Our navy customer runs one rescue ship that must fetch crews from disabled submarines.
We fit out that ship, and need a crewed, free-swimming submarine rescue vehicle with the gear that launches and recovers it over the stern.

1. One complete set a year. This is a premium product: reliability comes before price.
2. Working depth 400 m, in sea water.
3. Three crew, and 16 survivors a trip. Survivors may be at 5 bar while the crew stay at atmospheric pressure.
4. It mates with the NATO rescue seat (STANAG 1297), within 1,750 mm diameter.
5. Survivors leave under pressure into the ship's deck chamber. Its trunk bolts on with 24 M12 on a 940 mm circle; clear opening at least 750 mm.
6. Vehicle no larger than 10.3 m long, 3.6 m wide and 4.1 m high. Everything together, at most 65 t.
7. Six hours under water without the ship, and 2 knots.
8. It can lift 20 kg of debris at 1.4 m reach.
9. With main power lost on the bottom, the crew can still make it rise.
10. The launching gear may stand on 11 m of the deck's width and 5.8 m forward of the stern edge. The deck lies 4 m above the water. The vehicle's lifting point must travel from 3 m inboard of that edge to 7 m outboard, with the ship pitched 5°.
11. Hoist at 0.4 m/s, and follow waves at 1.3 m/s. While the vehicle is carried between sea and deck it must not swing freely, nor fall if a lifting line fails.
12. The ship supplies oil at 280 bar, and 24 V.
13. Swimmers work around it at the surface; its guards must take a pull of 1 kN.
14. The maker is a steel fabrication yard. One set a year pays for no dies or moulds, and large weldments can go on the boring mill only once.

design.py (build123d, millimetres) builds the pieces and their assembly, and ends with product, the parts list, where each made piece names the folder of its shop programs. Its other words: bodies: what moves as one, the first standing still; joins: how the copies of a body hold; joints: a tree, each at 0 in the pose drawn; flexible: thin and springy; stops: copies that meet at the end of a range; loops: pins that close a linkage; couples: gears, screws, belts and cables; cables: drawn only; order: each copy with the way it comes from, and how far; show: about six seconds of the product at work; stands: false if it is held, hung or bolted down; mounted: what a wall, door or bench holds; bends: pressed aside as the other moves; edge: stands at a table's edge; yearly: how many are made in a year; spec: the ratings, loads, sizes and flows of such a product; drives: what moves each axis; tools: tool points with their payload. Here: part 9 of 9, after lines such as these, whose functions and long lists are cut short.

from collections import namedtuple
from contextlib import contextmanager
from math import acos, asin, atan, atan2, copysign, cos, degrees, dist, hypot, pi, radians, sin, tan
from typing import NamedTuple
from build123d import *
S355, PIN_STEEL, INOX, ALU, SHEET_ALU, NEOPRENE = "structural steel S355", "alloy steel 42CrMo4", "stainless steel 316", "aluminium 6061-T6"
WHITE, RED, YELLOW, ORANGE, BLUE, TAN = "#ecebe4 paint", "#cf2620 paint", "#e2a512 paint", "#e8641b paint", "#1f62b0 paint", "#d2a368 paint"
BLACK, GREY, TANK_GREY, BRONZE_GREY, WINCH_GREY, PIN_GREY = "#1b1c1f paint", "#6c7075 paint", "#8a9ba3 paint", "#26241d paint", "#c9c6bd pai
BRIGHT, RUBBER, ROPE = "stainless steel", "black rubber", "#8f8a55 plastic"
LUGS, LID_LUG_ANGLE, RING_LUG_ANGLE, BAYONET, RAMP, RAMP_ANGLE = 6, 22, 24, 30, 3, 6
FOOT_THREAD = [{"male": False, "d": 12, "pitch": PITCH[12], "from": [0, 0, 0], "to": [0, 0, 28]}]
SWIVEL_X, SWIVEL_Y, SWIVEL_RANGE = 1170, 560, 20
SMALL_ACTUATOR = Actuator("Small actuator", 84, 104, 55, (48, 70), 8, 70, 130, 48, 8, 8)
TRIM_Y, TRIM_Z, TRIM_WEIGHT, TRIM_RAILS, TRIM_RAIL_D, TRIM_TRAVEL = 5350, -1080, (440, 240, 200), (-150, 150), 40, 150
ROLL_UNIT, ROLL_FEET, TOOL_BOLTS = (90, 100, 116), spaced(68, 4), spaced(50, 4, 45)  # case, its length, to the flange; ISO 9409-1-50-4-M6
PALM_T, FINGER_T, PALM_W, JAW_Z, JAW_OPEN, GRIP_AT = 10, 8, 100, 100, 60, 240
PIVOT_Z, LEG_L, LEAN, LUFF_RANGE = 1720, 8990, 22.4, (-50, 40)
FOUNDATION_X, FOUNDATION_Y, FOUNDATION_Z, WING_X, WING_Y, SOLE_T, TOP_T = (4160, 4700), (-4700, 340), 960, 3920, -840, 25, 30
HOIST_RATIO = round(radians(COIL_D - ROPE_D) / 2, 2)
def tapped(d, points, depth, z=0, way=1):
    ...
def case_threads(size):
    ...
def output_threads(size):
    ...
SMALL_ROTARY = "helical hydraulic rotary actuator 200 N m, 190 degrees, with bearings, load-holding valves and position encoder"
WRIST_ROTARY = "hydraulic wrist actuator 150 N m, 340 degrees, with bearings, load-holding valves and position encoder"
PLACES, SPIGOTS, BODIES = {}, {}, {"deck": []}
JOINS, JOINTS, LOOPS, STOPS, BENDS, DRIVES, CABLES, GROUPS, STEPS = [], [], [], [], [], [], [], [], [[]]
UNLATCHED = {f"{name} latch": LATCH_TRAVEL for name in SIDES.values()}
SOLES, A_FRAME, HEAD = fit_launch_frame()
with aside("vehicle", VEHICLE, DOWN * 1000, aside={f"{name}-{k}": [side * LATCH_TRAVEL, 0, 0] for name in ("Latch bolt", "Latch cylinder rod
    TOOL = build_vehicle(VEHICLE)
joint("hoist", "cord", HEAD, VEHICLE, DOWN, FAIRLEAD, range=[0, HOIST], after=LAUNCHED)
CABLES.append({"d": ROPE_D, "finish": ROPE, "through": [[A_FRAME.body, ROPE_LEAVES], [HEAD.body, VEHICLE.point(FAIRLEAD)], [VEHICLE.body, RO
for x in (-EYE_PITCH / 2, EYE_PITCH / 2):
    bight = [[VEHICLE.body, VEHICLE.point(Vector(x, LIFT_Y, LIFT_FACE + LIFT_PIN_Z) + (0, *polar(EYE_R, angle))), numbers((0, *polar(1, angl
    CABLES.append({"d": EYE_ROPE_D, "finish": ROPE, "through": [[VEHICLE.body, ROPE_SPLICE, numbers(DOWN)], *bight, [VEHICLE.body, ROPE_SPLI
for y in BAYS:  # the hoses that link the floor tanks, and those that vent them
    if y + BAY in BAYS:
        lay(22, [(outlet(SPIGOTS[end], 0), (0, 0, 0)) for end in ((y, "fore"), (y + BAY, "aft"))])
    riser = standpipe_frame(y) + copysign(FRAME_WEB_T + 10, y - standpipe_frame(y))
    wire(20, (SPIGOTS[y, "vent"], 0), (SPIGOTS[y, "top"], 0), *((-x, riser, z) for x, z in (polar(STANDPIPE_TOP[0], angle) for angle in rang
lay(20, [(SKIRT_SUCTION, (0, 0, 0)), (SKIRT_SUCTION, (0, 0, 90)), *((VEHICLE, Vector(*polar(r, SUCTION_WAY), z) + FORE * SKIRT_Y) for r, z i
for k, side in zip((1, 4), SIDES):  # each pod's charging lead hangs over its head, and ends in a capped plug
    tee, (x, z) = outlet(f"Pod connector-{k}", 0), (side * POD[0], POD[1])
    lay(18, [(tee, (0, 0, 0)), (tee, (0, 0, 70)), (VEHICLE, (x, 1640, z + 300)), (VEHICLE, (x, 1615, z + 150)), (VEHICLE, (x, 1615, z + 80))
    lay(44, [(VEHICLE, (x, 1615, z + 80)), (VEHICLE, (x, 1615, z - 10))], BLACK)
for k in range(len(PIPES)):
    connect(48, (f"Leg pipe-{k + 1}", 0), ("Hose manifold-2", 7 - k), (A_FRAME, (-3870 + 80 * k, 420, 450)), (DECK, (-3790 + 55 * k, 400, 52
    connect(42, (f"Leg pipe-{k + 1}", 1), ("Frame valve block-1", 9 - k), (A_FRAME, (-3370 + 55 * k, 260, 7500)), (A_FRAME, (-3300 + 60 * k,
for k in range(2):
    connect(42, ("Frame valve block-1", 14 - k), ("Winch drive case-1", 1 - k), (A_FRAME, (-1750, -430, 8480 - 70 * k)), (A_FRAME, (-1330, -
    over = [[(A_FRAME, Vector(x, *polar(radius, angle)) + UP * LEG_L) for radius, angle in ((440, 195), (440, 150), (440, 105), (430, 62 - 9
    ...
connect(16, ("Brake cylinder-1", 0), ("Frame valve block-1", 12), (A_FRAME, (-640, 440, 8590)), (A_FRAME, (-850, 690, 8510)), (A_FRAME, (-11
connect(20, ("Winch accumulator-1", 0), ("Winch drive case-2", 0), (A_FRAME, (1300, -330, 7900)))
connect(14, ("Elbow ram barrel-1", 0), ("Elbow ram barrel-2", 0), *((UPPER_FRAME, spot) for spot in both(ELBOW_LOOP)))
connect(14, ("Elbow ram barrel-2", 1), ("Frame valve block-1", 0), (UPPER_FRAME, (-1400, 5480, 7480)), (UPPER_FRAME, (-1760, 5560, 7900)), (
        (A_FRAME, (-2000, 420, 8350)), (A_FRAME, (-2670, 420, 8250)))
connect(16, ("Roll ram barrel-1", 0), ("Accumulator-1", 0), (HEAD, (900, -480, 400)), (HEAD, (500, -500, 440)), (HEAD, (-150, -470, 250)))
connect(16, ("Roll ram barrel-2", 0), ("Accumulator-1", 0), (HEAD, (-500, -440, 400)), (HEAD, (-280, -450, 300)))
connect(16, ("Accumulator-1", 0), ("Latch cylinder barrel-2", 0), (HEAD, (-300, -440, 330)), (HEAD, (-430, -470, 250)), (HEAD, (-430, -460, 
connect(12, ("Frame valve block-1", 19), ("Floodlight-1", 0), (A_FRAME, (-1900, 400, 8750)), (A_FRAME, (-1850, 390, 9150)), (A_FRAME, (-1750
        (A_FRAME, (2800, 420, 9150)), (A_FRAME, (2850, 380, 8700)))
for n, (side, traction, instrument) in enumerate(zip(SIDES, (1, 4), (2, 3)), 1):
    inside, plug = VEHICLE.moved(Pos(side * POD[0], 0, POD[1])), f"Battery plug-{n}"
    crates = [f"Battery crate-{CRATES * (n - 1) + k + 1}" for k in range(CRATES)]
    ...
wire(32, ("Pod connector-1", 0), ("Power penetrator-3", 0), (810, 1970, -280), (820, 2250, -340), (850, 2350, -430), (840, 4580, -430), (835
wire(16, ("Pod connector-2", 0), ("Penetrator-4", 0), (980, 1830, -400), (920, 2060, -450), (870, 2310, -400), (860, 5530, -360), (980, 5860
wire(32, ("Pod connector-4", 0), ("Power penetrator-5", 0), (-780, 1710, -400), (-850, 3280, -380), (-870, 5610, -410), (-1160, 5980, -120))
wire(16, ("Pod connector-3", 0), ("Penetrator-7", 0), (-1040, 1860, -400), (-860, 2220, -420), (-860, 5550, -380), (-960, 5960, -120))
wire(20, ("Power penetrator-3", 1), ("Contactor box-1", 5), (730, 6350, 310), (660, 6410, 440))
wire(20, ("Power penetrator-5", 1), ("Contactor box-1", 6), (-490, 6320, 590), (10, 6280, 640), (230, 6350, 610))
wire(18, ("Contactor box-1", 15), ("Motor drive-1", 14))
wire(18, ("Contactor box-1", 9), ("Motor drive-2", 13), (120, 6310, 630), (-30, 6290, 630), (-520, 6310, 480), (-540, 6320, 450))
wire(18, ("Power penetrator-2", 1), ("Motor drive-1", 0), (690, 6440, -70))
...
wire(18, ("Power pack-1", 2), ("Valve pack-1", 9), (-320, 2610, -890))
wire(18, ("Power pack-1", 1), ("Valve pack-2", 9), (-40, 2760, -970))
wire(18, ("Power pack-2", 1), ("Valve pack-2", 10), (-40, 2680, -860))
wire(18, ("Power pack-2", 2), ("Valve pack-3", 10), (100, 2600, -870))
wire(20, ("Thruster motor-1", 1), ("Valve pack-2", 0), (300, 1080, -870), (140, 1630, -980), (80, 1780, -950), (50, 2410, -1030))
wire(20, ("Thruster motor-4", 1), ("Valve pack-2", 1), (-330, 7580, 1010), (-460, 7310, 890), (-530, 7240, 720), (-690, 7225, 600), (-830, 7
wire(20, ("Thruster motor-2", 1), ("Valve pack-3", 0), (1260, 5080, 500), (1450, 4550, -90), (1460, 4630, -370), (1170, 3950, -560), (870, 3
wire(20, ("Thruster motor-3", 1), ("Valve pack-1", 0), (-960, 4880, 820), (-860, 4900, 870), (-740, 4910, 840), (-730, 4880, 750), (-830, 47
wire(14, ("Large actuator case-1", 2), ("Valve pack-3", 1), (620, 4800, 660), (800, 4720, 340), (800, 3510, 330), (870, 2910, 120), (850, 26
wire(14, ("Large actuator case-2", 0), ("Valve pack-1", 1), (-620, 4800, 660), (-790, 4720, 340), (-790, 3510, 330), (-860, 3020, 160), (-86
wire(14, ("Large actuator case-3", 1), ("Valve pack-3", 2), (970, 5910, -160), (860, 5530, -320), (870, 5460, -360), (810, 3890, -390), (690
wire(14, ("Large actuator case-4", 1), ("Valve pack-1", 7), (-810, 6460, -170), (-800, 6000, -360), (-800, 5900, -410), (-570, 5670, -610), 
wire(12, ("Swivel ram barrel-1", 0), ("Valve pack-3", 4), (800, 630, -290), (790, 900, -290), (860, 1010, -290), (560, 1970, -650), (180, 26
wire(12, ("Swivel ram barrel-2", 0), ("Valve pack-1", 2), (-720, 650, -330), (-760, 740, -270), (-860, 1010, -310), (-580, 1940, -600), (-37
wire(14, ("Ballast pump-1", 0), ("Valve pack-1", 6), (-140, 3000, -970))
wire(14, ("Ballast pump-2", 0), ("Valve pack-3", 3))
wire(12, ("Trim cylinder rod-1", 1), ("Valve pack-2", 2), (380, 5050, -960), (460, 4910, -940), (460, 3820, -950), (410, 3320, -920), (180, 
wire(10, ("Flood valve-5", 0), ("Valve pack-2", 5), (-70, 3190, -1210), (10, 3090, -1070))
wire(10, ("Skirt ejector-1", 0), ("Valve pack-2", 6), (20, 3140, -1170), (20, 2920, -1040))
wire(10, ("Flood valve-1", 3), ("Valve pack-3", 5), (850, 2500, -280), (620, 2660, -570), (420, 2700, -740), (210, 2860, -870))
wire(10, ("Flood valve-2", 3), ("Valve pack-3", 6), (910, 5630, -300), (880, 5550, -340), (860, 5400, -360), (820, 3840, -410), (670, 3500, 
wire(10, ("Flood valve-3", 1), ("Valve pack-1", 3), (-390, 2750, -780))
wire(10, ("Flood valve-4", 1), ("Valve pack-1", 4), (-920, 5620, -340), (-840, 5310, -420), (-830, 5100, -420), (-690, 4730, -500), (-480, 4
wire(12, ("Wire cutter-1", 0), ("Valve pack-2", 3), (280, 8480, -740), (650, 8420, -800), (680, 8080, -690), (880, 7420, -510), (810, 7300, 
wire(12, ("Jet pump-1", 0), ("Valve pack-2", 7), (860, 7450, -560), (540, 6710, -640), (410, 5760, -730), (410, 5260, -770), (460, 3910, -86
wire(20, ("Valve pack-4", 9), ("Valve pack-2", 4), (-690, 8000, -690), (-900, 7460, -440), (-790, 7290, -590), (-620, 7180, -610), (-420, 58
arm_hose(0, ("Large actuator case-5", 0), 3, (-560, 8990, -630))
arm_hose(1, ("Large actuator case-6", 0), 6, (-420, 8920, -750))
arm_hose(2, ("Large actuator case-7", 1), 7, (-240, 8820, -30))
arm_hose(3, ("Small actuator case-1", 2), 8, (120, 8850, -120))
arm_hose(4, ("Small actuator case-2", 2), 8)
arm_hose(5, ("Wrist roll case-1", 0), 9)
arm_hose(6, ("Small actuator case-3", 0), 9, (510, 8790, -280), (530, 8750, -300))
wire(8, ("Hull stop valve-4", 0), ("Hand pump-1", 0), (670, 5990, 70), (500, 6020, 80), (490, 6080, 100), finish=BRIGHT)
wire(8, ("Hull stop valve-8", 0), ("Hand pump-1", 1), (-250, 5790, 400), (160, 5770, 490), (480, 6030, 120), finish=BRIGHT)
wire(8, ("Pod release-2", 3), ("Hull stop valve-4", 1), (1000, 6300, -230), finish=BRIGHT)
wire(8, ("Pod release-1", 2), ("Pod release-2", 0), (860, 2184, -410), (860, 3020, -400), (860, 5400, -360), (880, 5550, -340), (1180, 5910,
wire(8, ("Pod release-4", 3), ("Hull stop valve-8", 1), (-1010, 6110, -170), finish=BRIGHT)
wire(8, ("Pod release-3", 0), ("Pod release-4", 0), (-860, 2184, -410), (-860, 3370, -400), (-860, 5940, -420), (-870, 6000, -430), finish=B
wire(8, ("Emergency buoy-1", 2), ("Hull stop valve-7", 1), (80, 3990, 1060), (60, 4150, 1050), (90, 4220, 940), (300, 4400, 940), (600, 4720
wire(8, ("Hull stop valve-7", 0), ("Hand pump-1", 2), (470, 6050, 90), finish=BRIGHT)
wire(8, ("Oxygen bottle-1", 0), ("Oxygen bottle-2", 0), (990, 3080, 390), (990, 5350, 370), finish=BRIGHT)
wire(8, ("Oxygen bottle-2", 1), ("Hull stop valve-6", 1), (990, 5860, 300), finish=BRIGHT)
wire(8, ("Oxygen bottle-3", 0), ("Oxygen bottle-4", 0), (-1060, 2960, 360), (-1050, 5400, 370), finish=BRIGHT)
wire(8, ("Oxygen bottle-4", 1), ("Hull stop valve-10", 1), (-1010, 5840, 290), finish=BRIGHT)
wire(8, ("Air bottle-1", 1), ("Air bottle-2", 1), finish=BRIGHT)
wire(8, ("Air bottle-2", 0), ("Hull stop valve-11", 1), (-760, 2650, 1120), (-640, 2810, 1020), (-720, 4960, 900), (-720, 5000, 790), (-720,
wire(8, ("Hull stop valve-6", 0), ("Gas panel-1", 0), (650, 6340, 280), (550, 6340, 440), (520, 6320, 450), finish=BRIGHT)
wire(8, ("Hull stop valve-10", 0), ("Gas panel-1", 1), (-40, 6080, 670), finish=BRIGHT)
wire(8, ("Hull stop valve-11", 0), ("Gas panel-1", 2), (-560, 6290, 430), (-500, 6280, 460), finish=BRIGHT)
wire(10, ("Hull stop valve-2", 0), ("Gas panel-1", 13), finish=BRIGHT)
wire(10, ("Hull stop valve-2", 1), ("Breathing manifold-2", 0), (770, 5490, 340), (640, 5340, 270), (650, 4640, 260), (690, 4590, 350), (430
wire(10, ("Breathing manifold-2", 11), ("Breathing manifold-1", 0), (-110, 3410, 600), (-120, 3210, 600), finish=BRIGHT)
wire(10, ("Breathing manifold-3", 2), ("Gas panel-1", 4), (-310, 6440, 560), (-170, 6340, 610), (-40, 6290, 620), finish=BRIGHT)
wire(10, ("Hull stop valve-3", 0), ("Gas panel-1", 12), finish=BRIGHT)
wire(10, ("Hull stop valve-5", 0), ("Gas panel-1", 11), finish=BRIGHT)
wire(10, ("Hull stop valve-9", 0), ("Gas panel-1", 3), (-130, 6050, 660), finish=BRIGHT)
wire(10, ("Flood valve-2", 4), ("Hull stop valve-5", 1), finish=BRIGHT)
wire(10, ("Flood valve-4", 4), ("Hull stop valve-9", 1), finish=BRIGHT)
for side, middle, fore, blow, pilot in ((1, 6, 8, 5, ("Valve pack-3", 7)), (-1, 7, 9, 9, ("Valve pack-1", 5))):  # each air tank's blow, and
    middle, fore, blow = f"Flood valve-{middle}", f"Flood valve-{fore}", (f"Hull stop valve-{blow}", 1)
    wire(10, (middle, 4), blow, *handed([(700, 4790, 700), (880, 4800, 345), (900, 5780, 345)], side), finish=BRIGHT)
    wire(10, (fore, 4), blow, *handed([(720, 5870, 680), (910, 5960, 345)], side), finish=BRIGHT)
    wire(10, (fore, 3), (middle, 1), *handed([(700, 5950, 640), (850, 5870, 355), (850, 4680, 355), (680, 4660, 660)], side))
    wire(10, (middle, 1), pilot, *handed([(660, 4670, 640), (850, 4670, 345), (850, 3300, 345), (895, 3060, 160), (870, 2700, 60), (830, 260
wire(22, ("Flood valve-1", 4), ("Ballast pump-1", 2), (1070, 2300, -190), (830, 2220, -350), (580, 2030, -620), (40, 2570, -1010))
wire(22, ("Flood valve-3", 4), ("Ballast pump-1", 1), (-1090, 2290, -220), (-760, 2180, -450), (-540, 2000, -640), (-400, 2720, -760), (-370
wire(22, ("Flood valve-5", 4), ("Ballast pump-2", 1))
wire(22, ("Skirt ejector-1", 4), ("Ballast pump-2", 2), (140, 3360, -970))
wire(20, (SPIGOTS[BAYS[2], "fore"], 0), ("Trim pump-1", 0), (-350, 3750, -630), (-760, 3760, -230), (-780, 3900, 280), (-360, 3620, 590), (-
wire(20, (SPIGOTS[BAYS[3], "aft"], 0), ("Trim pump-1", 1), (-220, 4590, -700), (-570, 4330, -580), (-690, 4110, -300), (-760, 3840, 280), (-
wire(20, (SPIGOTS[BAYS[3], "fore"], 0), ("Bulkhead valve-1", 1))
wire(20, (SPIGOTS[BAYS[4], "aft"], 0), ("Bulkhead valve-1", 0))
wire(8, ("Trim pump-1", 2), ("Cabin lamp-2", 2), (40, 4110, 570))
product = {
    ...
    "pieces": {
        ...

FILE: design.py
        "Strobe": {"bought": "xenon recovery strobe, self-contained, 1000 m", "material": ALU, "finish": ORANGE, "grams": 1200, "threads": FOOT_THREAD},

        "Emergency buoy": {"bought": "emergency marker buoy with 500 m of line and hydraulic release", "material": "foam", "finish": YELLOW, "grams": 16000, "threads": FOOT_THREAD},
        "Middle casing panel": {"folder": "middle_casing_panel", "material": SHEET_ALU, "finish": WHITE},
        "VHF aerial": {"bought": "pressure-proof VHF whip aerial", "material": INOX, "finish": BLACK, "grams": 700, "threads": FOOT_THREAD},
        "Fore casing panel": {"folder": "fore_casing_panel", "material": SHEET_ALU, "finish": WHITE},
        "Air tank wall": {"folder": "air_tank_wall", "material": SHEET_ALU, "finish": WHITE},
        "Air tank end": {"folder": "air_tank_end", "material": SHEET_ALU, "finish": WHITE},
        "Sail": {"folder": "sail", "material": SHEET_ALU, "finish": WHITE},
        "Tower stanchion": {"folder": "tower_stanchion", "material": ALU, "finish": WHITE},
        "Tower rail": {"folder": "tower_rail", "material": "aluminium 6061-T4", "finish": RED},
        "Air bottle": {"bought": "seamless gas cylinder 45 l, 300 bar, with valve, air", "material": "alloy steel 42CrMo4", "finish": WHITE, "grams": 62000},
        "Tilt stock": {"folder": "tilt_stock", "material": INOX, "finish": BRIGHT},
        "Bow deck": {"folder": "bow_deck", "material": SHEET_ALU, "finish": WHITE},
        "Bow fairing": {"folder": "bow_fairing", "material": SHEET_ALU, "finish": WHITE},
        "Sonar head": {"bought": "scanning obstacle sonar 325/675 kHz, 24 V 10 W", "material": ALU, "finish": BLUE, "grams": 3000, "threads": FOOT_THREAD},
        "Turret web": {"folder": "turret_web", "material": ALU, "finish": YELLOW},
        "Turret cheek": {"folder": "turret_cheek", "material": ALU, "finish": YELLOW},
        "Upper arm web": {"folder": "upper_arm_web", "material": ALU, "finish": YELLOW},
        "Upper arm cheek": {"folder": "upper_arm_cheek", "material": ALU, "finish": YELLOW},
        "Forearm web": {"folder": "forearm_web", "material": ALU, "finish": YELLOW},
        "Forearm cheek": {"folder": "forearm_cheek", "material": ALU, "finish": YELLOW},
        "Small actuator case": {"bought": SMALL_ROTARY, "material": ALU, "finish": BLACK, "grams": 2700, "threads": case_threads(SMALL_ACTUATOR)},
        "Small actuator output": {"bought": SMALL_ROTARY, "material": INOX, "finish": BRIGHT, "grams": 1600, "threads": output_threads(SMALL_ACTUATOR)},
        "Wrist link web": {"folder": "wrist_link_web", "material": ALU, "finish": YELLOW},
        "Wrist link cheek": {"folder": "wrist_link_cheek", "material": ALU, "finish": YELLOW},
        "Wrist roll case": {"bought": WRIST_ROTARY, "material": ALU, "finish": BLACK, "grams": 2400, "threads": tapped(8, ROLL_FEET, 20)},
        "Wrist roll output": {"bought": WRIST_ROTARY, "material": INOX, "finish": BRIGHT, "grams": 1300, "threads": tapped(6, TOOL_BOLTS, 15.8, ROLL_UNIT[2], -1)},
        "Fixed jaw": {"folder": "fixed_jaw", "material": INOX, "finish": BRIGHT},
        "Jaw finger": {"folder": "jaw_finger", "material": INOX, "finish": BRIGHT},
        "Wire cutter": {"bought": "hydraulic guillotine cutter for 38 mm wire rope, with grab handle", "material": INOX, "finish": ORANGE, "grams": 11000, "threads": FOOT_THREAD},
        "Jet pump": {"bought": "hydraulically driven jetting pump for the rescue seat, 200 l/min", "material": ALU, "finish": BLUE, "grams": 9000, "threads": FOOT_THREAD},
    },
    "bodies": BODIES,
    "joins": JOINS,
    "joints": JOINTS,
    "stops": STOPS,
    "loops": LOOPS,
    "bends": BENDS,
    "couples": [{"follows": "hoist", "drive": "winch", "ratio": HOIST_RATIO, "drum": "Lift rope coil-1"}],
    "drives": DRIVES,
    "tools": [TOOL],
    "cables": CABLES,
    "order": GROUPS + STEPS[0],
    "show": [{"move": {"luff": LUFF_RANGE[1], "swing": LUFF_RANGE[1]}, "seconds": 2},
             {"move": UNLATCHED, "seconds": 0.3},
             {"move": {"winch": 300}, "seconds": 1},
             {"move": {"starboard propeller": 1080, "port propeller": 1080, "starboard swivel": SWIVEL_RANGE, "port swivel": SWIVEL_RANGE, "starboard plane": 20, "port plane": -20,
                       "starboard thruster tilt": -90, "port thruster tilt": 90, "roll trim": TRIM_TRAVEL, "head roll": 8, "head pitch": 6, "elbow": 5,
                       **{f"{name} thruster": 1440 for name in ("starboard", "port", "bow", "stern")}}, "seconds": 1.5, "steady": True},
             {"move": {"arm slew": 90, "arm shoulder": -45, "arm elbow": 50, "wrist pitch": -25, "wrist yaw": 30, "wrist roll": 90, "jaw": -JAW_OPEN, "stern hatch lock": BAYONET}, "seconds": 1.2},
             {"move": {"jaw": 0, "stern hatch": 80}, "seconds": 0.8}],
    "stands": False,
    "mounted": SOLES,
    "edge": [0, 1, FOUNDATION_Y[1] + 100],  # the ship's stern
    "spec": {"grams": 59_000_000, "volts": 120, "depth_m": 400, "use": "outdoor, sea water"},
}
